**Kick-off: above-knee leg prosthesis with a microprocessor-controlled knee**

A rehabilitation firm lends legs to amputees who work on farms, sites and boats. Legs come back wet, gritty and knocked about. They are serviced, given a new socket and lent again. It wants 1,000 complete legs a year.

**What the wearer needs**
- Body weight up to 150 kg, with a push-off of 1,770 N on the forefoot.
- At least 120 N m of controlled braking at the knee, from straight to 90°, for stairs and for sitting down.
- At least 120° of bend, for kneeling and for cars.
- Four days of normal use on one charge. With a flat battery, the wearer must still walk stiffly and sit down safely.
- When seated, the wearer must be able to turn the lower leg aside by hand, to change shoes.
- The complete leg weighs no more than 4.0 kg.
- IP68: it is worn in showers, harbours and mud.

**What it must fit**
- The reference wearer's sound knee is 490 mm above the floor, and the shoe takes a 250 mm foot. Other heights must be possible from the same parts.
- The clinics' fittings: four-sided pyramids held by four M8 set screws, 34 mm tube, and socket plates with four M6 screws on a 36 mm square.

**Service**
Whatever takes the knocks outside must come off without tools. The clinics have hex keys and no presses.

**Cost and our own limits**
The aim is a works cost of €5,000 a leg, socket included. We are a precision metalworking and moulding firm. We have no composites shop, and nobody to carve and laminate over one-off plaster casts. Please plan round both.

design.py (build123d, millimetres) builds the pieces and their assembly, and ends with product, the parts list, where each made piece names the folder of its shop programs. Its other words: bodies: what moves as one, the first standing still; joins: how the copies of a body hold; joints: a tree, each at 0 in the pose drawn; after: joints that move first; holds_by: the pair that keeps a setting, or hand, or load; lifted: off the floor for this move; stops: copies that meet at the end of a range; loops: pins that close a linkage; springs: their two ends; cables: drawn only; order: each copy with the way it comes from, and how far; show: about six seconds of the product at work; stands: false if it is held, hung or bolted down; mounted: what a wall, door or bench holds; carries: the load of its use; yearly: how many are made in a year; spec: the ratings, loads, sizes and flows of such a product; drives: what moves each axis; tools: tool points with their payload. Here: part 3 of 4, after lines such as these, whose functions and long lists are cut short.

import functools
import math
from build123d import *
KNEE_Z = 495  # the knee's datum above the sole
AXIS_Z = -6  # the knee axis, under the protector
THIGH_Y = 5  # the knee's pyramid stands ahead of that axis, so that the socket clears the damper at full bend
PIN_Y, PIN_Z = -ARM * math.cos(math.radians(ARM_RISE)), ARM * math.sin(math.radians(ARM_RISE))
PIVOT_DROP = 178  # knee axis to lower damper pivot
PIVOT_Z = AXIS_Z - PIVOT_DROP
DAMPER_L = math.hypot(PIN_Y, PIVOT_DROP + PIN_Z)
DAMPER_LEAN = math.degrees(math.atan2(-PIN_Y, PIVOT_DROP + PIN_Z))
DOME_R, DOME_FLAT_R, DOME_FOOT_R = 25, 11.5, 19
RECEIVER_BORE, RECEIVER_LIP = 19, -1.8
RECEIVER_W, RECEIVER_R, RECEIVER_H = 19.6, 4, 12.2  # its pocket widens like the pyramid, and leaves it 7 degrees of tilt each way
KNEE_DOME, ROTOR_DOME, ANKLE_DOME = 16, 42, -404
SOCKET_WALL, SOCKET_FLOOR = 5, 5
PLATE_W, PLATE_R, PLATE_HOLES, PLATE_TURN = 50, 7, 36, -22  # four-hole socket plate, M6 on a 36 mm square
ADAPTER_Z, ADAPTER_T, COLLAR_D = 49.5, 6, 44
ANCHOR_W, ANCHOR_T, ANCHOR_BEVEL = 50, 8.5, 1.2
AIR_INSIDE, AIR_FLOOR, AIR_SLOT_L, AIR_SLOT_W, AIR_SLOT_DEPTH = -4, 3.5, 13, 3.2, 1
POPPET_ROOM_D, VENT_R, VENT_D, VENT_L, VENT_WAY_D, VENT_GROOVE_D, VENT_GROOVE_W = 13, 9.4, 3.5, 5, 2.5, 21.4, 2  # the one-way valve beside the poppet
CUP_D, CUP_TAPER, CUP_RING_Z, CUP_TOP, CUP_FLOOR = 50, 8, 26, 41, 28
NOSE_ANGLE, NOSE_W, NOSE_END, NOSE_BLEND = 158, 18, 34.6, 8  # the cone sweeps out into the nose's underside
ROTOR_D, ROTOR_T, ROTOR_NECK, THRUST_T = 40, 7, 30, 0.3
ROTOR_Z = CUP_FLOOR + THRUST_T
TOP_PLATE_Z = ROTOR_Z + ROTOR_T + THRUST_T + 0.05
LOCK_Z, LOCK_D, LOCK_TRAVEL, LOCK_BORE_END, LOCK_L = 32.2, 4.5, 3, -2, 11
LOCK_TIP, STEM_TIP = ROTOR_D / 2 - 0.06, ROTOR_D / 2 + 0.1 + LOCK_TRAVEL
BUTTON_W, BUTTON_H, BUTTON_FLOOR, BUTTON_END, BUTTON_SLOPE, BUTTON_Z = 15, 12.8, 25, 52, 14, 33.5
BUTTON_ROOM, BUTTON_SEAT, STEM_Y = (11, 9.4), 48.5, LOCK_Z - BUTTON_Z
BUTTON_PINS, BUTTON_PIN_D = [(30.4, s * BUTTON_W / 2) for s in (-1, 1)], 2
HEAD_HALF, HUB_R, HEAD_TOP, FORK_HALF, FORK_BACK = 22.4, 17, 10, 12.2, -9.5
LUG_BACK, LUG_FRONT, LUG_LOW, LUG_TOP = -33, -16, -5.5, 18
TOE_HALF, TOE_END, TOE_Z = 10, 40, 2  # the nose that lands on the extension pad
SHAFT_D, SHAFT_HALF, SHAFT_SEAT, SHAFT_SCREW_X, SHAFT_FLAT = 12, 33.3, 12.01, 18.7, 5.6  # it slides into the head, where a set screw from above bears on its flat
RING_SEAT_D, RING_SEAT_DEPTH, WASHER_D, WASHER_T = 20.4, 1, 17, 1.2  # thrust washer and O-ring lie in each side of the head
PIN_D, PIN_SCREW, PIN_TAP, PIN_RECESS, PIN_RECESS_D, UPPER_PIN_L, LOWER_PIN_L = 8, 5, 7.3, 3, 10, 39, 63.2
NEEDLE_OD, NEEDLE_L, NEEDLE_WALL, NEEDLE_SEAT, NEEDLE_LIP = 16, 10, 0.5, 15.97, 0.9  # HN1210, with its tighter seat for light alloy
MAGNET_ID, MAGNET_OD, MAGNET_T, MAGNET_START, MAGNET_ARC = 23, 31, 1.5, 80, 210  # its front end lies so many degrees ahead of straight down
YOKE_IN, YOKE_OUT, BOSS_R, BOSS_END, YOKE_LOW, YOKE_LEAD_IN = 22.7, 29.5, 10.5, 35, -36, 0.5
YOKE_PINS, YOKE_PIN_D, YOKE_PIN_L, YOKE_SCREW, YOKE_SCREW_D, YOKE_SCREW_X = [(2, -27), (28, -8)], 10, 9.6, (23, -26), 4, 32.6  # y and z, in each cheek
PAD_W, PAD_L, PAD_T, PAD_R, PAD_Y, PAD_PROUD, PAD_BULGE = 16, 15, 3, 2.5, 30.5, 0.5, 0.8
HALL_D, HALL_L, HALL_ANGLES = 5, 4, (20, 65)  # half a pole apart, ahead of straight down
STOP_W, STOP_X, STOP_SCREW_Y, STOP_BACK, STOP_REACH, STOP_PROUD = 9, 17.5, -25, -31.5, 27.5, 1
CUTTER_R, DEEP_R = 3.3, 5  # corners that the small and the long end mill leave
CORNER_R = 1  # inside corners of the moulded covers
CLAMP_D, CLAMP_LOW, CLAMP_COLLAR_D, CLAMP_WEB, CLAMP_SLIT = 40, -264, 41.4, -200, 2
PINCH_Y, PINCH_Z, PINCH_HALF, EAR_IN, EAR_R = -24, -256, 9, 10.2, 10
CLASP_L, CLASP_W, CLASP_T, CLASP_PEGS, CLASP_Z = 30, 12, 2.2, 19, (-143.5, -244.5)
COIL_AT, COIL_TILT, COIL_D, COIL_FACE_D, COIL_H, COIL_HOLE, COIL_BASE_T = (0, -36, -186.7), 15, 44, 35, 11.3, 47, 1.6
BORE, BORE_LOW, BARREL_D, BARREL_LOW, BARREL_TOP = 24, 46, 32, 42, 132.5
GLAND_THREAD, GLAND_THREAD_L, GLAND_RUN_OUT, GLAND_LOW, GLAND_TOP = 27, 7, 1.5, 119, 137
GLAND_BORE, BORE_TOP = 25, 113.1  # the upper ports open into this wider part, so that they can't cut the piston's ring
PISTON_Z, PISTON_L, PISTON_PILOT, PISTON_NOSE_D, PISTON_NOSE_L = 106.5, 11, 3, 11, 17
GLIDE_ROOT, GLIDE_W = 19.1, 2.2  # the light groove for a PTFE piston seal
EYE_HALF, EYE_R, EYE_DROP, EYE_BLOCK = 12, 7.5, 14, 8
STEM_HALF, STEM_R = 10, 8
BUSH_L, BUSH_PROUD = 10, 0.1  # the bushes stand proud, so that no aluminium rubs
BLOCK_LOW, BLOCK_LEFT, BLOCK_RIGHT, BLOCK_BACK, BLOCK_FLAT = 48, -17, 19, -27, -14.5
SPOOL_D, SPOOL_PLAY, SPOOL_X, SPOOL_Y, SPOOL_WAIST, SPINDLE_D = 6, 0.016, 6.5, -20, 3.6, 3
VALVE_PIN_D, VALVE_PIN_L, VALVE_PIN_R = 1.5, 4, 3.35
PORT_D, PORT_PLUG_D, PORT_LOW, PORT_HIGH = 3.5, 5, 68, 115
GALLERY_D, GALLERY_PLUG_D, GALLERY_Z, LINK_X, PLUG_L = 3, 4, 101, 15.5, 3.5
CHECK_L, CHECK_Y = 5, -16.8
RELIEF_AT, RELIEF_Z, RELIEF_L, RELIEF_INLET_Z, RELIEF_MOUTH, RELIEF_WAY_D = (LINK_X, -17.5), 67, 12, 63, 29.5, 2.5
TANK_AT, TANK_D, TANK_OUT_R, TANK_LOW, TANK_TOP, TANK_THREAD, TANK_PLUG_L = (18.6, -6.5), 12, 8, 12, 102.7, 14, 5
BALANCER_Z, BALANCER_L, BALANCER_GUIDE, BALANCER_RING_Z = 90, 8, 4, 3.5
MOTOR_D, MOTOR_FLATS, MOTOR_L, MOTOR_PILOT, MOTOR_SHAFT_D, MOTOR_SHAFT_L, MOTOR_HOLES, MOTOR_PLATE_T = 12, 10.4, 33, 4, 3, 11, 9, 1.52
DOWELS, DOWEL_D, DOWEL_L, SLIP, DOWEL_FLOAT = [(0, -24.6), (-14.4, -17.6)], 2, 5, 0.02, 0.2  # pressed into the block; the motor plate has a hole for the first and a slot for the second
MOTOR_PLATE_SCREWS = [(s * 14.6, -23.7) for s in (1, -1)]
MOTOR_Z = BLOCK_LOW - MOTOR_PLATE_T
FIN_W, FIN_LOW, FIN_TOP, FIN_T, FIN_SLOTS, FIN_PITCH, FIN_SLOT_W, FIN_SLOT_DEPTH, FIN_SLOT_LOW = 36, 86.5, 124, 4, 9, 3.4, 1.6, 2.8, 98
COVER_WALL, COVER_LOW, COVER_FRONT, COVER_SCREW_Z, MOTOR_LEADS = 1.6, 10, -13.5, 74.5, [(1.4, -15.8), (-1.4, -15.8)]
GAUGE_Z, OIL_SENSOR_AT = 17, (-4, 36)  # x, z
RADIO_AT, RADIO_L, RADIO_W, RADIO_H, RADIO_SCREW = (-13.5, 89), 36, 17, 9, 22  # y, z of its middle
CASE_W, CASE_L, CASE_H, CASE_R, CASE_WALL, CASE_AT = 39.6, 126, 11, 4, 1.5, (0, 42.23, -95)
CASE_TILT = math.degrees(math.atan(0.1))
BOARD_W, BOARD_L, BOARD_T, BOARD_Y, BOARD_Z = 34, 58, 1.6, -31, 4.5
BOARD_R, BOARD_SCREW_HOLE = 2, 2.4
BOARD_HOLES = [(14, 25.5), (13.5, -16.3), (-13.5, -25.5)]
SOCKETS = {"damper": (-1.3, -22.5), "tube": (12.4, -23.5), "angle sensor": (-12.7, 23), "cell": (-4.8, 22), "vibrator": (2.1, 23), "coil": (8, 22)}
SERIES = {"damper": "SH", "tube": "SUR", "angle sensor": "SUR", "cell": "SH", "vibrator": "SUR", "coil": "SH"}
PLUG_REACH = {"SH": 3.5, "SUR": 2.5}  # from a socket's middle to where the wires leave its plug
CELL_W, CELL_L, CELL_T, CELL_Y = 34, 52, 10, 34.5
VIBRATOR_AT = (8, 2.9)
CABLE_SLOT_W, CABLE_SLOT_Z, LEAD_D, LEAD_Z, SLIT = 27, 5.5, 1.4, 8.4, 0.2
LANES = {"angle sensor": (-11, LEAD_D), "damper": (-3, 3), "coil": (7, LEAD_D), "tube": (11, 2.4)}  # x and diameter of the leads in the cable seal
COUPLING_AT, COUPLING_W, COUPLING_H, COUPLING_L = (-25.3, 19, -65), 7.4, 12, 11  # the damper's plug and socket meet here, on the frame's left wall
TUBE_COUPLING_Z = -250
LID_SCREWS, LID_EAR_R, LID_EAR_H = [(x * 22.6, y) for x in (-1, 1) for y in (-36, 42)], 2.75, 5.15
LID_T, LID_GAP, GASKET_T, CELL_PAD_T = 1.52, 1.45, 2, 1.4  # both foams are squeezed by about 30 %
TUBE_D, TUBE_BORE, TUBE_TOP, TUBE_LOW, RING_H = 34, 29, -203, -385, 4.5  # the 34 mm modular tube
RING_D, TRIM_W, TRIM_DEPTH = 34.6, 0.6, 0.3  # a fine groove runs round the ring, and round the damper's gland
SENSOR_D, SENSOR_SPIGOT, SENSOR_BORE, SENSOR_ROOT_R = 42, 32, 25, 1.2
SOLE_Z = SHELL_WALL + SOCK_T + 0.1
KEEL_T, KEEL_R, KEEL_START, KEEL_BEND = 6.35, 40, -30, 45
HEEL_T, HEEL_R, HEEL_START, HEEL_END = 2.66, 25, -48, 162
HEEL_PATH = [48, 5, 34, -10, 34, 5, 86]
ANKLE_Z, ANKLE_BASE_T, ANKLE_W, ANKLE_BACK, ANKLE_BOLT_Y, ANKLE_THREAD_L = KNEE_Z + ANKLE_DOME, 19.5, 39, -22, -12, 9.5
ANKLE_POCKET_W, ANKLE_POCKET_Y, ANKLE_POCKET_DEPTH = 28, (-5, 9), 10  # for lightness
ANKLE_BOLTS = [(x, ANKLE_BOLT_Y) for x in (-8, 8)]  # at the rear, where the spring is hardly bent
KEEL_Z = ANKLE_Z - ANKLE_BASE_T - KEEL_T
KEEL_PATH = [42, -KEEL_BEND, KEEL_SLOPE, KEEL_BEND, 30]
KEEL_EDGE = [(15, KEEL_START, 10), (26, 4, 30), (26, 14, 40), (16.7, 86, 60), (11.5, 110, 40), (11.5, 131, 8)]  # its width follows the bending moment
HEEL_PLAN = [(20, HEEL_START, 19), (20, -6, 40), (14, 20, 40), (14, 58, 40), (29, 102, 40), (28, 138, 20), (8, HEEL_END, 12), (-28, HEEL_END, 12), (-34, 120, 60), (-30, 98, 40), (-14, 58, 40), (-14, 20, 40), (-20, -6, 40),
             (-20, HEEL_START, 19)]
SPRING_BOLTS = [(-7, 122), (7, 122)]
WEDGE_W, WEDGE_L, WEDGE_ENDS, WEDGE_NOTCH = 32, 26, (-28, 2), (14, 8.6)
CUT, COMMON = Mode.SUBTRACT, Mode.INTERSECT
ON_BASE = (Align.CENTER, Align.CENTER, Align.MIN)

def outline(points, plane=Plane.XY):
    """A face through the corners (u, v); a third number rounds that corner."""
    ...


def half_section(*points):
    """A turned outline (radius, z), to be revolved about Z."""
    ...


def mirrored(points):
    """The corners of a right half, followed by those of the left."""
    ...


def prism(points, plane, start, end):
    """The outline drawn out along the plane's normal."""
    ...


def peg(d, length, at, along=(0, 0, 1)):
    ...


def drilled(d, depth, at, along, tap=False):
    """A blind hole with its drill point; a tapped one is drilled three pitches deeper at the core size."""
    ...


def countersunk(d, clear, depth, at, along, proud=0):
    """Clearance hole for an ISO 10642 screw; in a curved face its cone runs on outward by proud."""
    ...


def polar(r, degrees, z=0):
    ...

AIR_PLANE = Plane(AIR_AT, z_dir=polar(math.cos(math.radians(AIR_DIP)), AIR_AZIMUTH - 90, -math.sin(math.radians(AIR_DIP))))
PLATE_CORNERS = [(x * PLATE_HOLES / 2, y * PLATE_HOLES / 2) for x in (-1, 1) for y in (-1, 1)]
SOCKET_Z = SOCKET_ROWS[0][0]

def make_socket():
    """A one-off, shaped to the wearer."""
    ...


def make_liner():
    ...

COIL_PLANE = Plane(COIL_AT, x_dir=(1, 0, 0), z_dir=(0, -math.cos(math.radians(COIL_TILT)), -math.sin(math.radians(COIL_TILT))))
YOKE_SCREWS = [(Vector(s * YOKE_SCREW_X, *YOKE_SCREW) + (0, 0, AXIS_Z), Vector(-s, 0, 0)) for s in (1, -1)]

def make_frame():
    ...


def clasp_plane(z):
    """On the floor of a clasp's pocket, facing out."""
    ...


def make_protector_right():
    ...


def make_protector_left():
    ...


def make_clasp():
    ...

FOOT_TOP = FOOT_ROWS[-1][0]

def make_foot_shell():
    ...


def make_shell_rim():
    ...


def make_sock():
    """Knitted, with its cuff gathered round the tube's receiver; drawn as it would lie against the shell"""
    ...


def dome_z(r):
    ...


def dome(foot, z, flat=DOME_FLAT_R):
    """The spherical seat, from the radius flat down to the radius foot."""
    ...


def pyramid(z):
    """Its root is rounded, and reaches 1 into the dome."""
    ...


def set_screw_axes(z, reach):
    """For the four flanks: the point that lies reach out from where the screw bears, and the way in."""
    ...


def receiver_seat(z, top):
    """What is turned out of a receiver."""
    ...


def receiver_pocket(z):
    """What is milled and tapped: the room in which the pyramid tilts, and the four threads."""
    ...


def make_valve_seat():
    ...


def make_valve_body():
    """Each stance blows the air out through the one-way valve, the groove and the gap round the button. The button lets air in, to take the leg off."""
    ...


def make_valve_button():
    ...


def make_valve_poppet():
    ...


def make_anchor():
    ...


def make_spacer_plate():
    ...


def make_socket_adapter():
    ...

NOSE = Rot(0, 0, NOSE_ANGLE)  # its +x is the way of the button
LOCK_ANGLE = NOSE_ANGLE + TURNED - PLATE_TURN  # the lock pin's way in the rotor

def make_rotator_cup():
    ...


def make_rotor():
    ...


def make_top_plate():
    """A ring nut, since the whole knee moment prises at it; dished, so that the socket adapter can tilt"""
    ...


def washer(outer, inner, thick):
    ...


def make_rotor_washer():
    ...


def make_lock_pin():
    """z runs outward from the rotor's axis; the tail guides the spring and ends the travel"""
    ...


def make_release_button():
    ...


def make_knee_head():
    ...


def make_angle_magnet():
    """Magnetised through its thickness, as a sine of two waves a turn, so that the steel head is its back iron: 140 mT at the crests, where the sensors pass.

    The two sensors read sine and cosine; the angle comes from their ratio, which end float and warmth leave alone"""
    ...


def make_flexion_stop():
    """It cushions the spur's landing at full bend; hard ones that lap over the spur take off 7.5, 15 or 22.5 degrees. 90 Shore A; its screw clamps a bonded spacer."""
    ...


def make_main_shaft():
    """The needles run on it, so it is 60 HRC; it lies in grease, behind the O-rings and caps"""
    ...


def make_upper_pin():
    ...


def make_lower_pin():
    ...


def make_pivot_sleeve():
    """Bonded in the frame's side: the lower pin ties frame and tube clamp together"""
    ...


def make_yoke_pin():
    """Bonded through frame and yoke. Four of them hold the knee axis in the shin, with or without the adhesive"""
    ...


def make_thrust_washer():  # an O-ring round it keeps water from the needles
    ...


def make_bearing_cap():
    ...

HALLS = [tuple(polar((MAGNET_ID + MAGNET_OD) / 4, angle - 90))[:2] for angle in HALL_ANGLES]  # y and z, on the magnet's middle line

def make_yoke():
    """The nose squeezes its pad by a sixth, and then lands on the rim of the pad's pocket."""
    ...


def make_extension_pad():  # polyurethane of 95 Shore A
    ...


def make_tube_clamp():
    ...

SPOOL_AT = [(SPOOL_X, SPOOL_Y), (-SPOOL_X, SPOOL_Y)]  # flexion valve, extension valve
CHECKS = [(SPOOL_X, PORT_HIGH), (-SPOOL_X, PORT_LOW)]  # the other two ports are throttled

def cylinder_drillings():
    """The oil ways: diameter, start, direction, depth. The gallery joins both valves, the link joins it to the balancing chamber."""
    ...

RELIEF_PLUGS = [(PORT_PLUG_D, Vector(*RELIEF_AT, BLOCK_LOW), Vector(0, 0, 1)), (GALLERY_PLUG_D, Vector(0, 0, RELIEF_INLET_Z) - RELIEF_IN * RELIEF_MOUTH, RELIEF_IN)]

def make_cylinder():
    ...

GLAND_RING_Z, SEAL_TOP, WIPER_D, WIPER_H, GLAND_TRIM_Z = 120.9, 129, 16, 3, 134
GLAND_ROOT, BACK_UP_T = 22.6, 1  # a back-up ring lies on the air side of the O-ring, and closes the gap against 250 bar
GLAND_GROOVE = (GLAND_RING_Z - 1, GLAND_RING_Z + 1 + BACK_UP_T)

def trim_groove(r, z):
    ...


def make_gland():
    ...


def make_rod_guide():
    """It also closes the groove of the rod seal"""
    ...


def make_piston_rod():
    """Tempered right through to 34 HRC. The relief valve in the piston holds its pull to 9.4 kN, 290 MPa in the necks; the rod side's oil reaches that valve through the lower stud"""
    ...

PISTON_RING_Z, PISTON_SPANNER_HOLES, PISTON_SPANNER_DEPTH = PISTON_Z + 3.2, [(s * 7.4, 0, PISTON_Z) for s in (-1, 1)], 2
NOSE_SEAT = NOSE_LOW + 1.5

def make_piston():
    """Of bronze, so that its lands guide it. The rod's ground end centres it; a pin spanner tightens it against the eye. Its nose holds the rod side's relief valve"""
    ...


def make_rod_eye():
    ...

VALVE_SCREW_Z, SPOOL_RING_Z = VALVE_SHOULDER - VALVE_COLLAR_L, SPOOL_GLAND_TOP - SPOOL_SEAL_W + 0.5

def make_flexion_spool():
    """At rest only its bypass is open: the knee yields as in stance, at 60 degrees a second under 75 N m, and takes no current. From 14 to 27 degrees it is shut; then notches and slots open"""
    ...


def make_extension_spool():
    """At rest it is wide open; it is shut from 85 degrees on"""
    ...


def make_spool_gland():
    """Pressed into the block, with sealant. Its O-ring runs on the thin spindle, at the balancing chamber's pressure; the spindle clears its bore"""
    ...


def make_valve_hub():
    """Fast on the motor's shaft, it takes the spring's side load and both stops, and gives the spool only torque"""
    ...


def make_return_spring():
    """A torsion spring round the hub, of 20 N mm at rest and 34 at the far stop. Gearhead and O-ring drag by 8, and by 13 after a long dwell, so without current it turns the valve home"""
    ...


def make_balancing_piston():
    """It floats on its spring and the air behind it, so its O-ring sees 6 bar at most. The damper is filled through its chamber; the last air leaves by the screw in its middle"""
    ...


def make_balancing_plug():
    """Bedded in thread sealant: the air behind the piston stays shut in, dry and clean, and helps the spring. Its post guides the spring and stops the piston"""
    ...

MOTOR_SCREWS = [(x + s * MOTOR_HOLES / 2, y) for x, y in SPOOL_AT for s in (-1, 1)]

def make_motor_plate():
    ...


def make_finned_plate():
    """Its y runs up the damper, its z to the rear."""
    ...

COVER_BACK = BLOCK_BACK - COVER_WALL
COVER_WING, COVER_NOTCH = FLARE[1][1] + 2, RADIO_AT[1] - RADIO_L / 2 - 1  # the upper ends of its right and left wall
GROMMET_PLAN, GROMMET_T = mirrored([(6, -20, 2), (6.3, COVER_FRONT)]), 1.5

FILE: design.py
def motor_cover_bodies():
    """Outside and room. The box covers the motors, the apron and wing the block; its rim laps the body all round and is bedded in sealant. So is the apron round its screw hole, since the thumb screw comes out by hand."""
    left, right, wall = BLOCK_LEFT - 0.2, BLOCK_RIGHT + 0.2, COVER_WALL
    side = lambda low, front, rise=0.5: prism([(COVER_BACK - 1, low + rise), (front, low), (front, 120), (COVER_BACK - 1, 120)], Plane.YZ, -40, 40)
    with BuildPart() as outside:
        add(prism([(left - wall, COVER_BACK, 3), (right + 1, COVER_BACK, 3), (right + 7.2, COVER_FRONT), (left - wall - 0.3, COVER_FRONT)], Plane.XY, 0, COVER_WING))
        add(side(COVER_LOW, COVER_FRONT), mode=COMMON)
        add(prism([(-30, 120), (-30, COVER_NOTCH), (left + 1.4, COVER_NOTCH), (left + 1.4, FIN_LOW + 3.4), (-FIN_W / 2 + 3.2, FIN_LOW + 3.4),
                   (-FIN_W / 2 + 6.9, FIN_LOW - 0.3, 4), (FIN_W / 2 - 6.9, FIN_LOW - 0.3, 4), (FIN_W / 2 + 0.3, FIN_LOW + 6.9, 8), (FIN_W / 2 + 0.3, 120)], Plane.XZ, 0, 40), mode=CUT)  # it follows the finned plate
    with BuildPart() as room:
        add(prism([(left, BLOCK_BACK, 1.5), (right - 0.2, BLOCK_BACK, 1.5), (right + 5.9, COVER_FRONT + 1), (left - 0.3, COVER_FRONT + 1)], Plane.XY, 0, 120))
        add(side(COVER_LOW + wall, COVER_FRONT + 1), mode=COMMON)
        fillet(faces().sort_by(Axis.Z)[0].edges().sort_by(Axis.Y)[:-1], CORNER_R)
        add(prism(GROMMET_PLAN, Plane.XY, 0, 20) & side(COVER_LOW - 1, COVER_FRONT, 1.5))  # its end leans 5 degrees, where the mould's halves shut
        add(peg(3.4, 4, (0, BLOCK_BACK + 1, COVER_SCREW_Z), (0, -1, 0)))
    return outside.part, room.part


def make_motor_grommet():  # slit, so that the leads are laid in from the side
    with BuildPart() as grommet:
        with BuildSketch():
            add(outline(GROMMET_PLAN))
            with Locations(*MOTOR_LEADS):
                Circle(LEAD_D / 2, mode=CUT)
                Rectangle(SLIT, 5, align=(Align.CENTER, Align.MIN), mode=CUT)
        extrude(amount=GROMMET_T)
    return grommet.part


def make_motor_cover():
    outside, room = motor_cover_bodies()
    with BuildPart() as cover:
        add(outside)
        add(room, mode=CUT)
    return cover.part


def radio_cover_bodies():
    """z stands off the block, y runs up the damper."""
    with BuildPart() as outside:
        with BuildSketch():
            RectangleRounded(RADIO_W, RADIO_L, 3.5)
        extrude(amount=RADIO_H, taper=2)
        fillet(faces().sort_by(Axis.Z)[-1].edges(), 2)
        with BuildSketch(), Locations((0, RADIO_SCREW - 3)):
            RectangleRounded(9, 12, 3)
        extrude(amount=2, taper=2)
    with BuildPart() as room:
        with BuildSketch():
            RectangleRounded(RADIO_W - 3, RADIO_L - 3, 2)
        extrude(amount=RADIO_H - 1.5, taper=2)
        fillet(faces().sort_by(Axis.Z)[-1].edges(), CORNER_R)
        add(prism(mirrored([(1.8, 0), (1.5, 3.5, 1.4)]), Plane.XZ, 10, 20).translate((-3.5, 0, 0)))  # cable way
        add(peg(2.8, 2, (0, RADIO_SCREW - 1, 0)))
    return outside.part, room.part


def make_radio_cover():
    outside, room = radio_cover_bodies()
    with BuildPart() as cover:
        add(outside)
        add(room, mode=CUT)
    return cover.part


# ---- Electronics
def lid_ears():
    return [outline([(x + out * LID_EAR_R, y - LID_EAR_R, LID_EAR_R - 0.1), (x + out * LID_EAR_R, y + LID_EAR_R, LID_EAR_R - 0.1), (x - out * 3.5, y + LID_EAR_R), (x - out * 3.5, y - LID_EAR_R)])
            for x, y in LID_SCREWS for out in [math.copysign(1, x)]]


CABLE_SLOT = mirrored([(CABLE_SLOT_W / 2, CABLE_SLOT_Z, 1), (CABLE_SLOT_W / 2 + 0.3, CASE_H)])


def case_bodies():
    with BuildPart() as outside:
        with BuildSketch(Plane.XY.offset(CASE_H)):
            RectangleRounded(CASE_W, CASE_L, CASE_R)
        extrude(amount=-CASE_H, taper=1)
        fillet(faces().sort_by(Axis.Z)[0].edges(), 2.8)
        for ear in lid_ears():
            extrude(ear.translate((0, 0, CASE_H)), -LID_EAR_H, taper=1)
        with Locations(*((*at, CASE_H) for at in LID_SCREWS)):  # stand-offs, which set the gasket's squeeze
            Cone(2.55, 2.5, LID_GAP, align=ON_BASE)
    with BuildPart() as room:
        with BuildSketch(Plane.XY.offset(CASE_H)):
            RectangleRounded(CASE_W - 2 * CASE_WALL, CASE_L - 2 * CASE_WALL, CASE_R - CASE_WALL)
        extrude(amount=CASE_WALL - CASE_H, taper=1)
        fillet(faces().sort_by(Axis.Z)[0].edges(), 1.3)
        with Locations(*((x, y + BOARD_Y, CASE_WALL) for x, y in BOARD_HOLES)):
            Cone(3.1, 3, BOARD_Z - CASE_WALL, align=ON_BASE, mode=CUT)
            with Locations((0, 0, -0.5)):
                Cone(1.46, 1.5, BOARD_Z - CASE_WALL + 0.5, align=ON_BASE)
        with Locations(*((*at, CASE_H - LID_EAR_H) for at in LID_SCREWS)):
            Cone(1.425, 1.5, LID_EAR_H + LID_GAP, align=ON_BASE)
        rib = CELL_Y - CELL_L / 2 - 0.6  # it locates the cell
        add(prism([(rib - 0.5, 1), (rib + 0.5, 1), (rib + 0.4, 5), (rib - 0.4, 5)], Plane.YZ, -20, 20), mode=CUT)
        end = prism([(3 - CASE_L / 2, 0), (-CASE_L / 2, 0), (-CASE_L / 2 - 1, CASE_H), (3 - CASE_L / 2, CASE_H)], Plane.YZ, -20, 20)  # it leans 5 degrees, where the mould's halves shut
        add(prism(CABLE_SLOT, Plane.XZ, CASE_L / 2 - 3, CASE_L / 2 + 1) & end)
    return outside.part, room.part


def make_electronics_case():
    outside, room = case_bodies()
    with BuildPart() as case:
        add(outside)
        add(room, mode=CUT)
    return case.part


def make_electronics_lid():
    """Of metal, so that it does not bow between its screws."""
    with BuildPart() as lid:
        with BuildSketch():
            RectangleRounded(CASE_W, CASE_L, CASE_R)
            add(lid_ears())
            with Locations(*LID_SCREWS):
                Circle(1.2, mode=CUT)
        extrude(amount=LID_T)
    return lid.part


def make_lid_gasket():
    with BuildPart() as gasket:
        with BuildSketch():
            RectangleRounded(CASE_W, CASE_L, CASE_R)
            RectangleRounded(CASE_W - 2 * CASE_WALL, CASE_L - 2 * CASE_WALL, CASE_R - CASE_WALL, mode=CUT)
        extrude(amount=GASKET_T)
    return gasket.part


def make_cable_seal():
    """Slit toward the lid, so that the leads are laid in with their plugs on."""
    with BuildPart() as seal:
        with BuildSketch():
            add(outline(CABLE_SLOT))
            for x, d in LANES.values():
                with Locations((x, LEAD_Z)):
                    Circle(d / 2, mode=CUT)
                    Rectangle(SLIT, 5, align=(Align.CENTER, Align.MIN), mode=CUT)
        extrude(amount=CASE_WALL)
    return seal.part


def make_cell_pad():
    with BuildPart() as pad:
        with BuildSketch():
            RectangleRounded(CELL_W, CELL_L, 3)
        extrude(amount=CELL_PAD_T)
    return pad.part


def make_main_board():
    with BuildPart() as board:
        with BuildSketch():
            RectangleRounded(BOARD_W, BOARD_L, BOARD_R)
            with Locations(*BOARD_HOLES):
                Circle(BOARD_SCREW_HOLE / 2, mode=CUT)
        extrude(amount=BOARD_T)
    return board.part


def charging_cap_bodies():
    r, face = COIL_D / 2, COIL_FACE_D / 2
    with BuildPart() as outside:
        revolve(half_section((0, COIL_BASE_T), (r, COIL_BASE_T), (r - 0.3, COIL_H - 3.5), (face + 1, COIL_H, 1), (face, COIL_H), (face - 0.3, COIL_H - 0.4), (0, COIL_H - 0.4)), Axis.Z)
        with GridLocations(0, 20, 1, 2), Locations((0, 0, COIL_H - 1)):
            Cone(0.55, 0.65, 1, align=ON_BASE, mode=CUT)
    with BuildPart() as room:
        revolve(half_section((0, COIL_BASE_T), (r - 1.8, COIL_BASE_T), (r - 2.1, COIL_H - 4.3, CORNER_R), (face + 0.2, COIL_H - 2.2, CORNER_R), (0, COIL_H - 2.2)), Axis.Z)
    return outside.part, room.part


def make_charging_cap():
    outside, room = charging_cap_bodies()
    with BuildPart() as cap:
        add(outside)
        add(room, mode=CUT)
    return cap.part


def charging_base_hole():
    return Solid.make_cone(1.7, 1.8, COIL_BASE_T + 3.5, Plane.XY.offset(-3.5))


def make_charging_base():
    r, t = COIL_D / 2, COIL_BASE_T
    with BuildPart() as base:
        revolve(half_section((0, -3.5), (3.3, -3.5), (3.4, 0), (r - 0.1, 0), (r, t), (r - 1.9, t), (r - 2, 3), (r - 3.2, 3), (r - 3.3, t), (0, t)), Axis.Z)
        add(charging_base_hole(), mode=CUT)
    return base.part


# ---- Sensor tube
def make_tube():
    with BuildPart() as tube:
        Cylinder(TUBE_D / 2, TUBE_TOP - TUBE_LOW, align=ON_BASE)
        chamfer(edges().filter_by(GeomType.CIRCLE).sort_by(Axis.Z)[-1], 0.5)
        Hole(TUBE_BORE / 2)
    return tube.part


def make_tube_ring():
    r, bore = RING_D / 2, TUBE_BORE / 2
    with BuildPart() as ring:
        revolve(half_section((bore + 0.9, 0), (r, 0), *trim_groove(r, (RING_H - TRIM_W) / 2), (r, RING_H), (bore, RING_H), (bore, 0.9)), Axis.Z)
    return ring.part


SENSOR_WEB, SENSOR_TOP = ANKLE_DOME + RECEIVER_H, TUBE_LOW + SENSOR_SPIGOT


def tube_receiver_blank():
    r, spigot, lip, seat = SENSOR_D / 2, TUBE_BORE / 2 - 0.05, ANKLE_DOME + RECEIVER_LIP, TUBE_LOW - RING_H
    with BuildPart() as blank:
        revolve(half_section((0, lip), (r - 1, lip), (r, lip + 1), (r, seat - 5.5, 3), (16.5, seat - 2.6, 2), (16.5, seat), (spigot, seat, SENSOR_ROOT_R), (spigot, SENSOR_TOP - 0.6), (spigot - 0.6, SENSOR_TOP),
                             (SENSOR_BORE / 2, SENSOR_TOP), (SENSOR_BORE / 2, SENSOR_WEB + 3), (0, SENSOR_WEB + 3)), Axis.Z)
        add(receiver_seat(ANKLE_DOME, SENSOR_WEB), mode=CUT)
    return blank.part


def make_tube_receiver():
    """The gauges in its hollow spigot measure force and ankle moment."""
    with BuildPart() as sensor:
        add(tube_receiver_blank())
        add(receiver_pocket(ANKLE_DOME), mode=CUT)
    return sensor.part


# ---- Foot
def strip(start, path, thick, radius):
    """The side of a bent strip: path holds lengths and, between them, bends (upward is positive)."""
    at, way, lower, upper = Vector(*start), 0, [], []
    across = lambda point, angle: point + polar(thick, angle + 90)
    for k, size in enumerate(path):
        if k % 2 == 0:
            end = at + polar(size, way)
            lower.append(Edge.make_line(at, end))
            upper.append(Edge.make_line(across(at, way), across(end, way)))
        else:
            arm = radius + thick if size > 0 else -radius
            centre = at + polar(arm, way + 90)
            turns = [way + share * size for share in (0, 0.5, 1)]
            points = [centre - polar(arm, t + 90) for t in turns]
            lower.append(Edge.make_three_point_arc(*points))
            upper.append(Edge.make_three_point_arc(*(across(p, t) for p, t in zip(points, turns))))
            end, way = points[-1], way + size
        at = end
    ends = [Edge.make_line(Vector(*start), across(Vector(*start), 0)), Edge.make_line(at, across(at, way))]
    return Plane.YZ.from_local_coords(Face(Wire([*lower, *upper, *ends])))


def make_forefoot_spring():
    """A push-off of 1770 N stresses it with 550 MPa on the ball and 700 on the toes, where it gives 10 mm; it bears 870 for good. A stumble of 3000 N on the toes gives 1190; it yields at 1350."""
    with BuildPart() as spring:
        extrude(strip((KEEL_START, KEEL_Z), KEEL_PATH, KEEL_T, KEEL_R), 40, both=True)
        add(prism(mirrored(KEEL_EDGE), Plane.XY, 0, 90), mode=COMMON)
        add([peg(9, 12, (*p, KEEL_Z - 1)) for p in ANKLE_BOLTS] + [peg(4.5, 25, (*p, 0)) for p in SPRING_BOLTS], mode=CUT)
    return spring.part


def make_heel_spring():
    """The whole sole, from the heel to the toes."""
    with BuildPart() as spring:
        extrude(strip((HEEL_START, SOLE_Z), HEEL_PATH, HEEL_T, HEEL_R), 40, both=True)
        add(prism(HEEL_PLAN, Plane.XY, 0, 90), mode=COMMON)
        add([countersunk(4, 4.5, HEEL_T, (*p, SOLE_Z), (0, 0, 1)) for p in SPRING_BOLTS], mode=CUT)
    return spring.part


def make_heel_wedge():
    """70 Shore A. It takes the heel strike straight up to the ankle, and gives 12 mm under 1200 N; its notch sits over the bolts' heads."""
    (rear, front), (wide, deep), low = WEDGE_ENDS, WEDGE_NOTCH, SOLE_Z + HEEL_T - 1
    middle, notch = (rear + front) / 2, [ANKLE_BOLT_Y + s * wide / 2 for s in (1, -1)]
    side = [(middle - WEDGE_L / 2, low), (middle + WEDGE_L / 2, low), (middle + WEDGE_L / 2, KEEL_Z - 20, 20), (front, KEEL_Z - deep, 10), (front, KEEL_Z), (notch[0], KEEL_Z), (notch[0], KEEL_Z - deep, 0.8),
            (notch[1], KEEL_Z - deep, 0.8), (notch[1], KEEL_Z), (rear, KEEL_Z), (rear, KEEL_Z - deep, 10), (middle - WEDGE_L / 2, KEEL_Z - 20, 20)]
    with BuildPart() as wedge:
        extrude(outline(side, Plane.YZ), WEDGE_W / 2, both=True)
        extrude(strip((HEEL_START, SOLE_Z), HEEL_PATH, HEEL_T, HEEL_R), WEDGE_W, both=True, mode=CUT)
    return wedge.part


ANKLE_PLAN = mirrored([(ANKLE_W / 2, ANKLE_BACK, 12), (ANKLE_W / 2, DOME_FOOT_R + 0.5, 18)])
ANKLE_POCKET = mirrored([(ANKLE_POCKET_W / 2, y, DEEP_R) for y in ANKLE_POCKET_Y])


def make_foot_adapter():
    """z = 0 is the flat of its dome."""
    with BuildPart() as adapter:
        add(prism(ANKLE_PLAN, Plane.XY, -ANKLE_BASE_T, dome_z(DOME_FOOT_R)))
        add([dome(DOME_FOOT_R, 0), pyramid(0)])
        add(prism(ANKLE_POCKET, Plane.XY, -ANKLE_BASE_T, ANKLE_POCKET_DEPTH - ANKLE_BASE_T), mode=CUT)
        add([drilled(8, ANKLE_THREAD_L, (*p, -ANKLE_BASE_T), (0, 0, 1), tap=True) for p in ANKLE_BOLTS], mode=CUT)
    return adapter.part


# ---- Coil springs: outside, wire, coils, free and fitted length
BALANCER_SEAT = TANK_LOW + TANK_PLUG_L
COILS = {"Valve spring": (9, 0.8, 3, 12, 7), "Lock spring": (4.2, 0.5, 8, 16.5, LOCK_TIP - LOCK_L - LOCK_BORE_END), "Button spring": (6.2, 0.6, 12, 31, BUTTON_SEAT - BUTTON_FLOOR),
         "Extension spring": (22, 1.6, 8, 77, PISTON_Z - BORE_LOW), "Balancing spring": (11.2, 1.1, 22, 90, BALANCER_Z - BALANCER_SEAT)}


def coil_spring(name):
    outer, wire, _, _, fitted = COILS[name]
    return washer(outer, outer - 2 * wire, fitted)


def make_valve_spring():
    return coil_spring("Valve spring")


def make_lock_spring():
    return coil_spring("Lock spring")


def make_button_spring():
    return coil_spring("Button spring")


def make_extension_spring():
    return coil_spring("Extension spring")


def make_balancing_spring():
    return coil_spring("Balancing spring")


# ---- Bought parts
EXPANDED = 0.08  # plugs and check valves slip into their seats and are swaged out by this much; drawn as set


def screw(profile, key, top, depth):
    with BuildPart() as part:
        revolve(half_section(*profile), Axis.Z)
        with BuildSketch(Plane.XY.offset(top)):
            RegularPolygon(key / 2, 6, major_radius=False)
        extrude(amount=-depth, mode=CUT)
    return part.part


def shank(d, length):
    return [(0, -length), (0.4 * d, -length), (d / 2, 0.1 * d - length)]


def make_cap_screw(d, length):
    head, key = {2: (3.8, 1.5), 3: (5.5, 2.5), 5: (8.5, 4), 8: (13, 6)}[d]
    return screw([*shank(d, length), (d / 2, 0), (head / 2, 0), (head / 2, 0.9 * d), (head / 2 - 0.1 * d, d), (0, d)], key, d, 0.55 * d)


def make_button_screw(d, length):
    head, high, key = {2.5: (4.7, 1.5, 1.5), 3: (5.7, 1.65, 2), 5: (9.5, 2.75, 3)}[d]
    return screw([*shank(d, length), (d / 2, 0), (head / 2, 0), (head / 2, 0.25), (0.33 * head, high, 1.5), (0, high)], key, high, 0.65 * high)

def make_countersunk_screw(d, length):
    return screw([*shank(d, length), (d / 2, -0.62 * d), (1.12 * d, 0), (0, 0)], {1.6: 0.9, 4: 2.5, 5: 3, 6: 4}[d], 0, 0.4 * d)


def make_bleed_screw():
    return screw([*shank(3, 6), (1.5, 0), (2.8, 0), (2.8, 1.5), (1.8, 2.4), (0, 2.4)], 2, 2.4, 1.4)


def make_set_screw(d, length):
    return screw([(0, -length), (0.425 * d, -length), (d / 2, 0.075 * d - length), (d / 2, 0), (0, 0)], {2: 0.9, 3: 1.5, 8: 4}[d], 0, 0.45 * length)


def make_thumb_screw():
    """Its rim is knurled; drawn plain"""
    with BuildPart() as part:
        revolve(half_section(*shank(3, 10), (1.5, 0), (6, 0), (6, 2.1), (5.6, 2.5), (0, 2.5)), Axis.Z)
    return part.part


def make_spring_pin(d, length):
    """As it sits in its hole; free, it is 0.3 larger."""
    with BuildPart() as pin:
        add(slug(d, length, 0.1 * d))
        Hole(0.3 * d)
        with Locations((0, d / 2, 0)):
            Box(0.15, d, length, align=ON_BASE, mode=CUT)
    return pin.part


def make_lock_nut():
    with BuildPart() as nut:
        with BuildSketch():
            RegularPolygon(3.5, 6, major_radius=False)
        extrude(amount=3.2)
        Cylinder(3.4, 5, align=ON_BASE)
        Hole(2)
    return nut.part


def make_insert():
    with BuildPart() as insert:
        revolve(half_section((1, -3), (1.5, -3), (1.5, 0), (1, 0)), Axis.Z)
    return insert.part


def make_o_ring(bore, cord):
    with BuildPart() as ring:
        Torus((bore + cord) / 2, cord / 2)
    return ring.part


def slug(d, length, edge=0.2):
    with BuildPart() as part:
        Cylinder(d / 2, length, align=ON_BASE)
        chamfer(edges().filter_by(GeomType.CIRCLE), edge)
    return part.part


def block(x, y, z, edge=0.3):
    with BuildPart() as part:
        Box(x, y, z, align=ON_BASE)
        fillet(edges().filter_by(Axis.Y), edge)
    return part.part


def make_needle_cup():
    with BuildPart() as cup:
        Cylinder(NEEDLE_OD / 2, NEEDLE_L)
        fillet(edges().filter_by(GeomType.CIRCLE), 0.8 * NEEDLE_WALL)
        Cylinder(NEEDLE_OD / 2 - NEEDLE_WALL, NEEDLE_L - 2 * NEEDLE_WALL, mode=CUT)
        Cylinder(SHAFT_D / 2 + 0.3, NEEDLE_L, mode=CUT)
    return cup.part


def make_needles():
    middle = SHAFT_D / 2 + 0.75
    with BuildPart() as needles:
        Cylinder(middle + 0.15, 8)
        Cylinder(middle - 0.15, 9, mode=CUT)
        with PolarLocations(middle, 28):
            Cylinder(0.74, 8.6)
    return needles.part


def make_pivot_bush():
    with BuildPart() as bush:
        add(slug(PIN_D + 2, BUSH_L, 0.3))  # sold oversize; it takes its size from its seat
        Hole(PIN_D / 2 + 0.01)
    return bush.part


def make_rod_seal():
    with BuildPart() as seal:
        revolve(half_section((7, 2.75), (6.2, 5), (5.5, 5), (5, 4.1), (5.2, 2), (5.1, 0.3), (5.3, 0), (8.7, 0), (8.9, 0.3), (8.8, 2), (9, 4.1), (8.5, 5), (7.8, 5)), Axis.Z)
    return seal.part


def make_wiper():
    """Its steel case is pressed into the gland."""
    case = WIPER_D / 2 + 0.02
    with BuildPart() as wiper:
        revolve(half_section((5.3, 0), (case - 0.2, 0), (case, 0.3), (case, WIPER_H - 0.3), (6, WIPER_H - 0.3), (5.3, WIPER_H + 0.3), (4.95, WIPER_H + 0.3), (5.3, 1.5)), Axis.Z)
    return wiper.part


def make_piston_ring():
    """The glide ring and the O-ring under it, which the groove squeezes by a fifth; drawn as one"""
    with BuildPart() as ring:
        add(washer(BORE, BORE - 2.2, GLIDE_W - 0.15).translate((0, 0, 0.075 - GLIDE_W / 2)))
        Torus(GLIDE_ROOT / 2 + 0.54, 0.89)
    return ring.part


def make_ball_valve(length):
    """Check or relief valve; it lets oil pass toward +z."""
    r = (PORT_PLUG_D + EXPANDED) / 2
    with BuildPart() as valve:
        revolve(half_section((1.3, 0), (r, 0), (r, length - 0.3), (r - 0.3, length), (2.05, length), (2.05, 1.7), (1.3, 1)), Axis.Z)
        with Locations((0, 0, 1.8)):
            Sphere(1.6)
    return valve.part


def make_vent_valve():
    """A rubber duckbill in a barbed sleeve; it lets air pass toward +z."""
    r = VENT_D / 2 + 0.03
    with BuildPart() as valve:
        revolve(half_section((1, 0), (r, 0), (r, VENT_L - 0.3), (r - 0.3, VENT_L), (1.3, VENT_L), (1.3, 1.5), (0.3, VENT_L - 1), (0, VENT_L - 1), (0, VENT_L - 1.6), (1, 0.8)), Axis.Z)
    return valve.part


def make_valve_motor():
    """Gearhead, motor and encoder."""
    gears, can = MOTOR_D / 2, MOTOR_D / 2 - 1
    with BuildPart() as motor:
        revolve(half_section((0, -MOTOR_L), (can - 0.3, -MOTOR_L), (can, 0.3 - MOTOR_L), (can, -16), (gears, -16), (gears, -0.3), (gears - 0.3, 0), (MOTOR_PILOT / 2, 0), (MOTOR_PILOT / 2, 0.8), (1.53, 0.8), (1.53, -4.6), (0, -4.6)), Axis.Z)
        Box(2 * MOTOR_D, MOTOR_FLATS, 3 * MOTOR_L, mode=COMMON)
        with GridLocations(MOTOR_HOLES, 0, 2, 1):
            Cylinder(0.8, 5, mode=CUT)
    return motor.part


def make_valve_motor_shaft():
    with BuildPart() as shaft:
        add(peg(MOTOR_SHAFT_D, MOTOR_SHAFT_L + 4.5, (0, 0, -4.5)))
        with Locations((0, 1, 1)):
            Box(3, 3, MOTOR_SHAFT_L, align=(Align.CENTER, Align.MIN, Align.MIN), mode=CUT)
    return shaft.part


def make_tube_gauge():
    with BuildPart() as gauge:
        revolve(half_section((SENSOR_BORE / 2 - 0.8, 0), (SENSOR_BORE / 2 - 0.03, 0), (SENSOR_BORE / 2 - 0.03, 10), (SENSOR_BORE / 2 - 0.8, 10)), Axis.Z, 50)
    return gauge.part


def make_damper_socket():
    """Its mouth faces +z."""
    with BuildPart() as socket:
        Box(COUPLING_W, COUPLING_H, COUPLING_L, align=(Align.CENTER, Align.CENTER, Align.MAX))
        Box(COUPLING_W - 2.4, COUPLING_H - 2.4, 10, mode=CUT)
    return socket.part


def make_damper_plug():
    with BuildPart() as plug:
        Box(COUPLING_W - 0.4, COUPLING_H, COUPLING_L, align=ON_BASE)
        chamfer(faces().sort_by(Axis.Z)[-1].edges(), 1)
        Box(COUPLING_W - 2.34, COUPLING_H - 2.34, 10)  # its seal grips in the socket
    return plug.part


def make_tube_socket():
    """It hangs on its lead, and passes through the hole in the clamp's web."""
    with BuildPart() as socket:
        revolve(half_section((0, 0), (3, 0), (3, -6), (4.4, -6), (4.4, 7), (2, 12), (0, 12)), Axis.Z)
    return socket.part


def make_tube_plug():
    with BuildPart() as plug:
        revolve(half_section((0, 0), (3, 0), (3, -6), (4.4, -6), (4.4, -15), (2, -20), (0, -20)), Axis.Z)
    return plug.part


# ---- Places
KNEE = Pos(0, 0, KNEE_Z)
AXIS = KNEE * Pos(0, 0, AXIS_Z)
THIGH = KNEE * Pos(0, THIGH_Y, 0)
PLATE = THIGH * Rot(0, 0, PLATE_TURN)
AIR = THIGH * AIR_PLANE.location
DAMPER = KNEE * Pos(0, 0, PIVOT_Z) * Rot(DAMPER_LEAN, 0, 0)
CASE = KNEE * Pos(CASE_AT) * Rot(90 - CASE_TILT, 0, 0)
COIL = KNEE * COIL_PLANE.location
RADIO = DAMPER * Plane((BLOCK_LEFT, *RADIO_AT), x_dir=(0, -1, 0), z_dir=(-1, 0, 0)).location
BUTTON = THIGH * Plane((0, 0, BUTTON_Z), x_dir=polar(1, NOSE_ANGLE + 90), z_dir=polar(1, NOSE_ANGLE)).location
LOCK = PLATE * Plane((0, 0, LOCK_Z), z_dir=polar(1, LOCK_ANGLE)).location
COUPLING = KNEE * Plane(COUPLING_AT, x_dir=(1, 0, 0), z_dir=(0, -1, 0)).location
PLUGS = [*((d, at, along) for d, at, along, _ in cylinder_drillings()[1]), *RELIEF_PLUGS]
SIDES = (1, -1)
ANCHOR_Z = SOCKET_Z + SOCKET_FLOOR


def facing(at, along):
    return Plane(at, z_dir=along).location


def spot(place, *point):
    return list((place * Pos(*point)).position)


def way(place, *direction):
    return list((place * Pos(*direction)).position - place.position)


def set_screws(place, z, length):
    return [place * facing(at, -along) for at, along in set_screw_axes(z, length)]


if __name__ == "__main__":
    short_set, long_set, m6x30, m5_button = make_set_screw(8, 12), make_set_screw(8, 14), make_countersunk_screw(6, 30), make_button_screw(PIN_SCREW, 6)
    rotor_washer, thrust_washer, bearing_cap, sleeve, bush, stop, clasp = make_rotor_washer(), make_thrust_washer(), make_bearing_cap(), make_pivot_sleeve(), make_pivot_bush(), make_flexion_stop(), make_clasp()
    cup, needles, motor, motor_shaft, check, gauge = make_needle_cup(), make_needles(), make_valve_motor(), make_valve_motor_shaft(), make_ball_valve(CHECK_L), make_tube_gauge()
    yoke_pin, return_spring, valve_hub, spool_gland, relief = make_yoke_pin(), make_return_spring(), make_valve_hub(), make_spool_gland(), make_ball_valve(RELIEF_L)
    motors = [DAMPER * Pos(*at, MOTOR_Z) for at in SPOOL_AT]
    assembly = Compound(children=[
        THIGH * make_socket(),  # Socket-1
        THIGH * make_liner(),  # Liner-1
        AIR * make_valve_seat(),  # Valve seat-1
        AIR * make_valve_body(),  # Valve body-1
        AIR * make_valve_button(),  # Valve button-1
        AIR * make_valve_poppet(),  # Valve poppet-1
        AIR * Pos(0, 0, AIR_FLOOR) * make_valve_spring(),  # Valve spring-1
        AIR * Pos(0, 0, 1.4) * make_o_ring(26, 1.5),  # Valve body ring-1
        AIR * Pos(0, 0, -0.1) * make_o_ring(7, 1.5),  # Poppet ring-1
        AIR * Pos(0, VENT_R, AIR_INSIDE) * make_vent_valve(),  # Vent valve-1
        PLATE * Pos(0, 0, ANCHOR_Z) * make_anchor(),  # Anchor-1
        PLATE * Pos(0, 0, ADAPTER_Z + ADAPTER_T) * make_spacer_plate(),  # Spacer plate-1
        PLATE * make_socket_adapter(),  # Socket adapter-1
        *[PLATE * Pos(*p, ANCHOR_Z + ANCHOR_T) * m6x30 for p in PLATE_CORNERS],  # Anchor screw
        *[place * long_set for place in set_screws(PLATE, ROTOR_DOME, 14) + set_screws(KNEE, ANKLE_DOME, 14)],  # Long set screw
        *[place * short_set for place in set_screws(THIGH, KNEE_DOME, 12)],  # Short set screw
        PLATE * make_rotor(),  # Rotor-1
        LOCK * make_lock_pin(),  # Lock pin-1
        LOCK * Pos(0, 0, LOCK_BORE_END) * make_lock_spring(),  # Lock spring-1
        THIGH * make_rotator_cup(),  # Rotator cup-1
        *[THIGH * Pos(0, 0, z) * rotor_washer for z in (CUP_FLOOR, ROTOR_Z + ROTOR_T)],  # Rotor washer
        THIGH * Pos(0, 0, TOP_PLATE_Z) * make_top_plate(),  # Top plate-1
        BUTTON * make_release_button(),  # Release button-1
        BUTTON * Pos(0, STEM_Y, BUTTON_FLOOR) * make_button_spring(),  # Button spring-1
        *[THIGH * NOSE * Pos(*at, CUP_RING_Z + 0.5) * make_spring_pin(BUTTON_PIN_D, 14) for at in BUTTON_PINS],  # Button pin
        AXIS * make_knee_head(),  # Knee head-1
        AXIS * Plane((MAGNET_T - HEAD_HALF + 0.1, 0, 0), x_dir=(0, math.sin(math.radians(MAGNET_START)), -math.cos(math.radians(MAGNET_START))), z_dir=(-1, 0, 0)).location * make_angle_magnet(),  # Angle magnet-1
        *[AXIS * Pos(s * STOP_X, 0, 0) * stop for s in SIDES],  # Flexion stop
        *[AXIS * Pos(s * STOP_X, STOP_SCREW_Y, LUG_LOW - 3) * washer(6, 3.2, 3) for s in SIDES],  # Stop spacer
        *[AXIS * facing((s * STOP_X, STOP_SCREW_Y, LUG_LOW - 3), (0, 0, -1)) * make_cap_screw(3, 8) for s in SIDES],  # Stop screw
        AXIS * Rot(0, 90, 0) * make_main_shaft(),  # Main shaft-1
        AXIS * Pos(SHAFT_SCREW_X, 0, SHAFT_FLAT + 4) * make_set_screw(3, 4),  # Shaft screw-1
        AXIS * facing((0, PIN_Y, PIN_Z), (1, 0, 0)) * make_upper_pin(),  # Upper pin-1
        AXIS * facing((0, 0, -PIVOT_DROP), (1, 0, 0)) * make_lower_pin(),  # Lower pin-1
        *[AXIS * facing((s * length / 2, y, z), (s, 0, 0)) * m5_button for length, y, z in ((UPPER_PIN_L, PIN_Y, PIN_Z), (LOWER_PIN_L, 0, -PIVOT_DROP)) for s in SIDES],  # Pin screw
        *[AXIS * facing((s * (CLAMP_D / 2 + 0.1), 0, -PIVOT_DROP), (s, 0, 0)) * sleeve for s in SIDES],  # Pivot sleeve
        *[AXIS * facing((s * (HEAD_HALF - RING_SEAT_DEPTH + YOKE_IN) / 2, 0, 0), (s, 0, 0)) * make_o_ring(17, 1.5) for s in SIDES],  # Bearing ring
        *[AXIS * facing((s * (HEAD_HALF - RING_SEAT_DEPTH), 0, 0), (s, 0, 0)) * thrust_washer for s in SIDES],  # Thrust washer
        *[AXIS * facing((s * (YOKE_IN + NEEDLE_LIP + NEEDLE_L / 2), 0, 0), (s, 0, 0)) * cup for s in SIDES],  # Needle cup
        *[AXIS * facing((s * (YOKE_IN + NEEDLE_LIP + NEEDLE_L / 2), 0, 0), (s, 0, 0)) * needles for s in SIDES],  # Needles
        *[AXIS * facing((s * BOSS_END, 0, 0), (s, 0, 0)) * bearing_cap for s in SIDES],  # Bearing cap
        AXIS * make_yoke(),  # Yoke-1
        *[AXIS * facing((s * (YOKE_IN + 0.2), *at), (s, 0, 0)) * yoke_pin for s in SIDES for at in YOKE_PINS],  # Yoke pin
        *[KNEE * facing(at, -along) * make_countersunk_screw(YOKE_SCREW_D, 8) for at, along in YOKE_SCREWS],  # Yoke screw
        AXIS * Pos(0, PAD_Y, TOE_Z - PAD_T) * make_extension_pad(),  # Extension pad-1
        *[AXIS * facing((-YOKE_IN - 0.1, *at), (-1, 0, 0)) * slug(HALL_D, HALL_L) for at in HALLS],  # Angle sensor
        KNEE * make_frame(),  # Frame-1
        KNEE * make_tube_clamp(),  # Tube clamp-1
        KNEE * facing((PINCH_HALF, PINCH_Y, PINCH_Z), (1, 0, 0)) * make_cap_screw(5, 16),  # Pinch screw-1
        DAMPER * make_cylinder(),  # Cylinder-1
        DAMPER * make_gland(),  # Gland-1
        DAMPER * Pos(0, 0, GLAND_LOW) * make_rod_guide(),  # Rod guide-1
        DAMPER * facing((0, 0, SEAL_TOP), (0, 0, -1)) * make_rod_seal(),  # Rod seal-1
        DAMPER * Pos(0, 0, GLAND_TOP - WIPER_H) * make_wiper(),  # Wiper-1
        DAMPER * Pos(0, 0, GLAND_RING_Z) * make_o_ring(22, 1.5),  # Gland ring-1
        DAMPER * Pos(0, 0, GLAND_GROOVE[1] - BACK_UP_T) * washer(GLAND_BORE, GLAND_ROOT, BACK_UP_T),  # Back-up ring-1
        DAMPER * make_piston_rod(),  # Piston rod-1
        DAMPER * make_piston(),  # Piston-1
        DAMPER * Pos(0, 0, PISTON_RING_Z) * make_piston_ring(),  # Piston ring-1
        DAMPER * Pos(0, 0, DAMPER_L) * make_rod_eye(),  # Rod eye-1
        *[DAMPER * facing((s * (half + BUSH_PROUD - BUSH_L), 0, z), (s, 0, 0)) * bush for half, z in ((EYE_HALF, DAMPER_L), (STEM_HALF, 0)) for s in SIDES],  # Pivot bush
        DAMPER * Pos(0, 0, BORE_LOW) * make_extension_spring(),  # Extension spring-1
        DAMPER * Pos(*TANK_AT, BALANCER_Z) * make_balancing_piston(),  # Balancing piston-1
        DAMPER * Pos(*TANK_AT, BALANCER_Z + BALANCER_RING_Z) * make_o_ring(9, 1.5),  # Balancing ring-1
        DAMPER * facing((*TANK_AT, BALANCER_Z - BALANCER_GUIDE), (0, 0, -1)) * make_bleed_screw(),  # Bleed screw-1
        DAMPER * Pos(*TANK_AT, BALANCER_SEAT) * make_balancing_spring(),  # Balancing spring-1
        DAMPER * Pos(*TANK_AT, TANK_LOW) * make_balancing_plug(),  # Balancing plug-1
        *[DAMPER * facing((x, CHECK_Y, z), (0, 1, 0)) * check for x, z in CHECKS],  # Check valve
        DAMPER * Pos(*RELIEF_AT, RELIEF_Z) * relief,  # Relief valve-1
        DAMPER * facing((0, 0, NOSE_SEAT + RELIEF_L), (0, 0, -1)) * relief,  # Relief valve-2
        *[DAMPER * facing(at, along) * slug(d + EXPANDED, PLUG_L) for d, at, along in PLUGS if d == PORT_PLUG_D],  # Port plug
        *[DAMPER * facing(at, along) * slug(d + EXPANDED, PLUG_L) for d, at, along in PLUGS if d == GALLERY_PLUG_D],  # Gallery plug
        DAMPER * Pos(*SPOOL_AT[0]) * make_flexion_spool(),  # Flexion spool-1
        DAMPER * Pos(*SPOOL_AT[1]) * make_extension_spool(),  # Extension spool-1
        *[DAMPER * Pos(*at, SPOOL_RING_Z) * make_o_ring(SPINDLE_D, 1) for at in SPOOL_AT],  # Spool ring
        *[DAMPER * Pos(*at) * spool_gland for at in SPOOL_AT],  # Spool gland
        *[DAMPER * Pos(*at) * valve_hub for at in SPOOL_AT],  # Valve hub
        *[DAMPER * facing((x, y + 4, VALVE_SCREW_Z), (0, 1, 0)) * make_set_screw(2, 3) for x, y in SPOOL_AT],  # Hub screw
        *[DAMPER * Pos(*at, BLOCK_LOW) * return_spring for at in SPOOL_AT],  # Return spring
        *[place * Pos(0, VALVE_PIN_R) * make_spring_pin(VALVE_PIN_D, VALVE_PIN_L) for place in motors],  # Valve pin
        *[place * motor for place in motors],  # Valve motor
        *[place * motor_shaft for place in motors],  # Valve motor shaft
        DAMPER * Pos(0, 0, MOTOR_Z) * make_motor_plate(),  # Motor plate-1
        *[DAMPER * Pos(*at, MOTOR_Z) * slug(DOWEL_D, DOWEL_L) for at in DOWELS],  # Plate dowel
        *[DAMPER * Pos(*p, BLOCK_LOW) * make_countersunk_screw(1.6, 3) for p in MOTOR_SCREWS],  # Motor screw
        *[DAMPER * facing((*at, MOTOR_Z), (0, 0, -1)) * make_cap_screw(2, 6) for at in MOTOR_PLATE_SCREWS],  # Motor plate screw
        DAMPER * make_motor_cover(),  # Motor cover-1
        DAMPER * Pos(0, 0, TANK_LOW - GROMMET_T) * make_motor_grommet(),  # Motor grommet-1
        DAMPER * Pos(0, BLOCK_BACK, 0) * Rot(90, 0, 0) * make_finned_plate(),  # Finned plate-1
        DAMPER * facing((0, BLOCK_BACK - FIN_T, COVER_SCREW_Z), (0, -1, 0)) * make_thumb_screw(),  # Thumb screw-1
        RADIO * make_radio_cover(),  # Radio cover-1
        RADIO * Pos(0, 0, RADIO_H - 4.5) * block(11, 24, 3),  # Radio module-1
        RADIO * Pos(0, RADIO_SCREW - 1, 2) * make_button_screw(2.5, 6),  # Radio screw-1
        DAMPER * Pos(0, STEM_R, GAUGE_Z) * Rot(-90, 0, 0) * block(12, 9, 1),  # Moment gauge-1
        DAMPER * Pos(OIL_SENSOR_AT[0], STEM_R, OIL_SENSOR_AT[1]) * Rot(-90, 0, 0) * block(4, 8, 2),  # Oil sensor-1
        COUPLING * make_damper_socket(),  # Damper socket-1
        COUPLING * make_damper_plug(),  # Damper plug-1
        CASE * make_electronics_case(),  # Electronics case-1
        CASE * Pos(0, CASE_WALL - CASE_L / 2, 0) * Rot(90, 0, 0) * make_cable_seal(),  # Cable seal-1
        CASE * Pos(0, 0, CASE_H) * make_lid_gasket(),  # Lid gasket-1
        CASE * Pos(0, 0, CASE_H + LID_GAP) * make_electronics_lid(),  # Electronics lid-1
        CASE * Pos(0, CELL_Y, CASE_H + LID_GAP - CELL_PAD_T) * make_cell_pad(),  # Cell pad-1
        *[CASE * Pos(*at, CASE_H + LID_GAP) * make_insert() for at in LID_SCREWS],  # Lid insert
        *[CASE * Pos(*at, CASE_H + LID_GAP + LID_T) * make_cap_screw(2, 4) for at in LID_SCREWS],  # Lid screw
        CASE * Pos(0, BOARD_Y, BOARD_Z) * make_main_board(),  # Main board-1
        *[CASE * Pos(x, y + BOARD_Y, BOARD_Z) * make_insert() for x, y in BOARD_HOLES],  # Board insert
        *[CASE * Pos(x, y + BOARD_Y, BOARD_Z + BOARD_T) * make_cap_screw(2, 4) for x, y in BOARD_HOLES],  # Board screw
        CASE * Pos(0, CELL_Y, CASE_WALL) * block(CELL_W, CELL_L, CELL_T, 3),  # Cell-1
        CASE * Pos(*VIBRATOR_AT, CASE_WALL) * slug(8, 3.4),  # Vibrator-1
        COIL * make_charging_base(),  # Charging base-1

        COIL * make_charging_cap(),  # Charging cap-1
        COIL * Pos(0, 0, COIL_H - 4.2) * washer(32, 15, 2),  # Charging coil-1
        COIL * Pos(0, 0, COIL_H - 5.2) * slug(12, 3),  # Charger magnet-1
        KNEE * make_protector_right(),  # Protector right-1
        KNEE * make_protector_left(),  # Protector left-1
        *[KNEE * clasp_plane(z).location * clasp for z in CLASP_Z],  # Clasp
        KNEE * Pos(0, 0, TUBE_COUPLING_Z) * make_tube_socket(),  # Tube socket-1
        KNEE * Pos(0, 0, TUBE_COUPLING_Z) * make_tube_plug(),  # Tube plug-1
        KNEE * Pos(0, 0, TUBE_LOW) * make_tube(),  # Tube-1
        KNEE * Pos(0, 0, TUBE_LOW - RING_H) * make_tube_ring(),  # Tube ring-1
        KNEE * make_tube_receiver(),  # Tube receiver-1
        *[KNEE * Pos(0, 0, SENSOR_WEB + 4) * Rot(0, 0, s * 90 - 25) * gauge for s in SIDES],  # Tube gauge
        KNEE * Pos(0, 0, SENSOR_TOP - 7) * slug(SENSOR_BORE - 0.1, 7),  # Gauge amplifier-1
        Pos(0, 0, ANKLE_Z) * make_foot_adapter(),  # Foot adapter-1
        Pos(0, 0, 0) * make_forefoot_spring(),  # Forefoot spring-1
        Pos(0, 0, 0) * make_heel_spring(),  # Heel spring-1
        Pos(0, 0, 0) * make_heel_wedge(),  # Heel wedge-1
        *[facing((*p, KEEL_Z), (0, 0, -1)) * make_cap_screw(8, 14) for p in ANKLE_BOLTS],  # Ankle bolt
        *[facing((*p, SOLE_Z), (0, 0, -1)) * make_countersunk_screw(4, 16) for p in SPRING_BOLTS],  # Spring bolt
        *[Pos(*p, SOLE_Z + HEEL_T + KEEL_T) * make_lock_nut() for p in SPRING_BOLTS],  # Spring nut
        Pos(0, 0, 0) * make_sock(),  # Sock-1
        Pos(0, 0, 0) * make_foot_shell(),  # Foot shell-1
        Pos(0, 0, FOOT_TOP) * make_shell_rim(),  # Shell rim-1
    ])


# ---- Product
def made(name, material, finish, **more):
    return {name: {"folder": name.lower().replace(" ", "_"), "material": material, "finish": finish, **more}}


def bought(name, what, material=None, finish=None, grams=None, **more):
    return {name: {"bought": what, **({"material": material, "finish": finish, "grams": grams} if material else {"finish": finish} if finish else {}), **more}}


def thread(male, d, pitch, start, end):
    return {"male": male, "d": d, "pitch": pitch, "from": [0, 0, start] if isinstance(start, (int, float)) else list(start), "to": [0, 0, end] if isinstance(end, (int, float)) else list(end)}


def copies(name, *numbers):
    return [f"{name}-{n}" for n in numbers]


def put(names, direction=None, travel=30, **more):
    return {"put": [names] if isinstance(names, str) else names, **({"from": list(direction), "travel": travel} if direction else {}), **more}


def put_set_screws(name, first, place, z):
    return [put(f"{name}-{first + k}", way(place, *-along), 20) for k, (_, along) in enumerate(set_screw_axes(z, 0))]


def plug_end(name):
    """Where the wires leave a plug of the main board, along the electronics case."""
    y = SOCKETS[name][1]
    return BOARD_Y + y + math.copysign(PLUG_REACH[SERIES[name]], y)
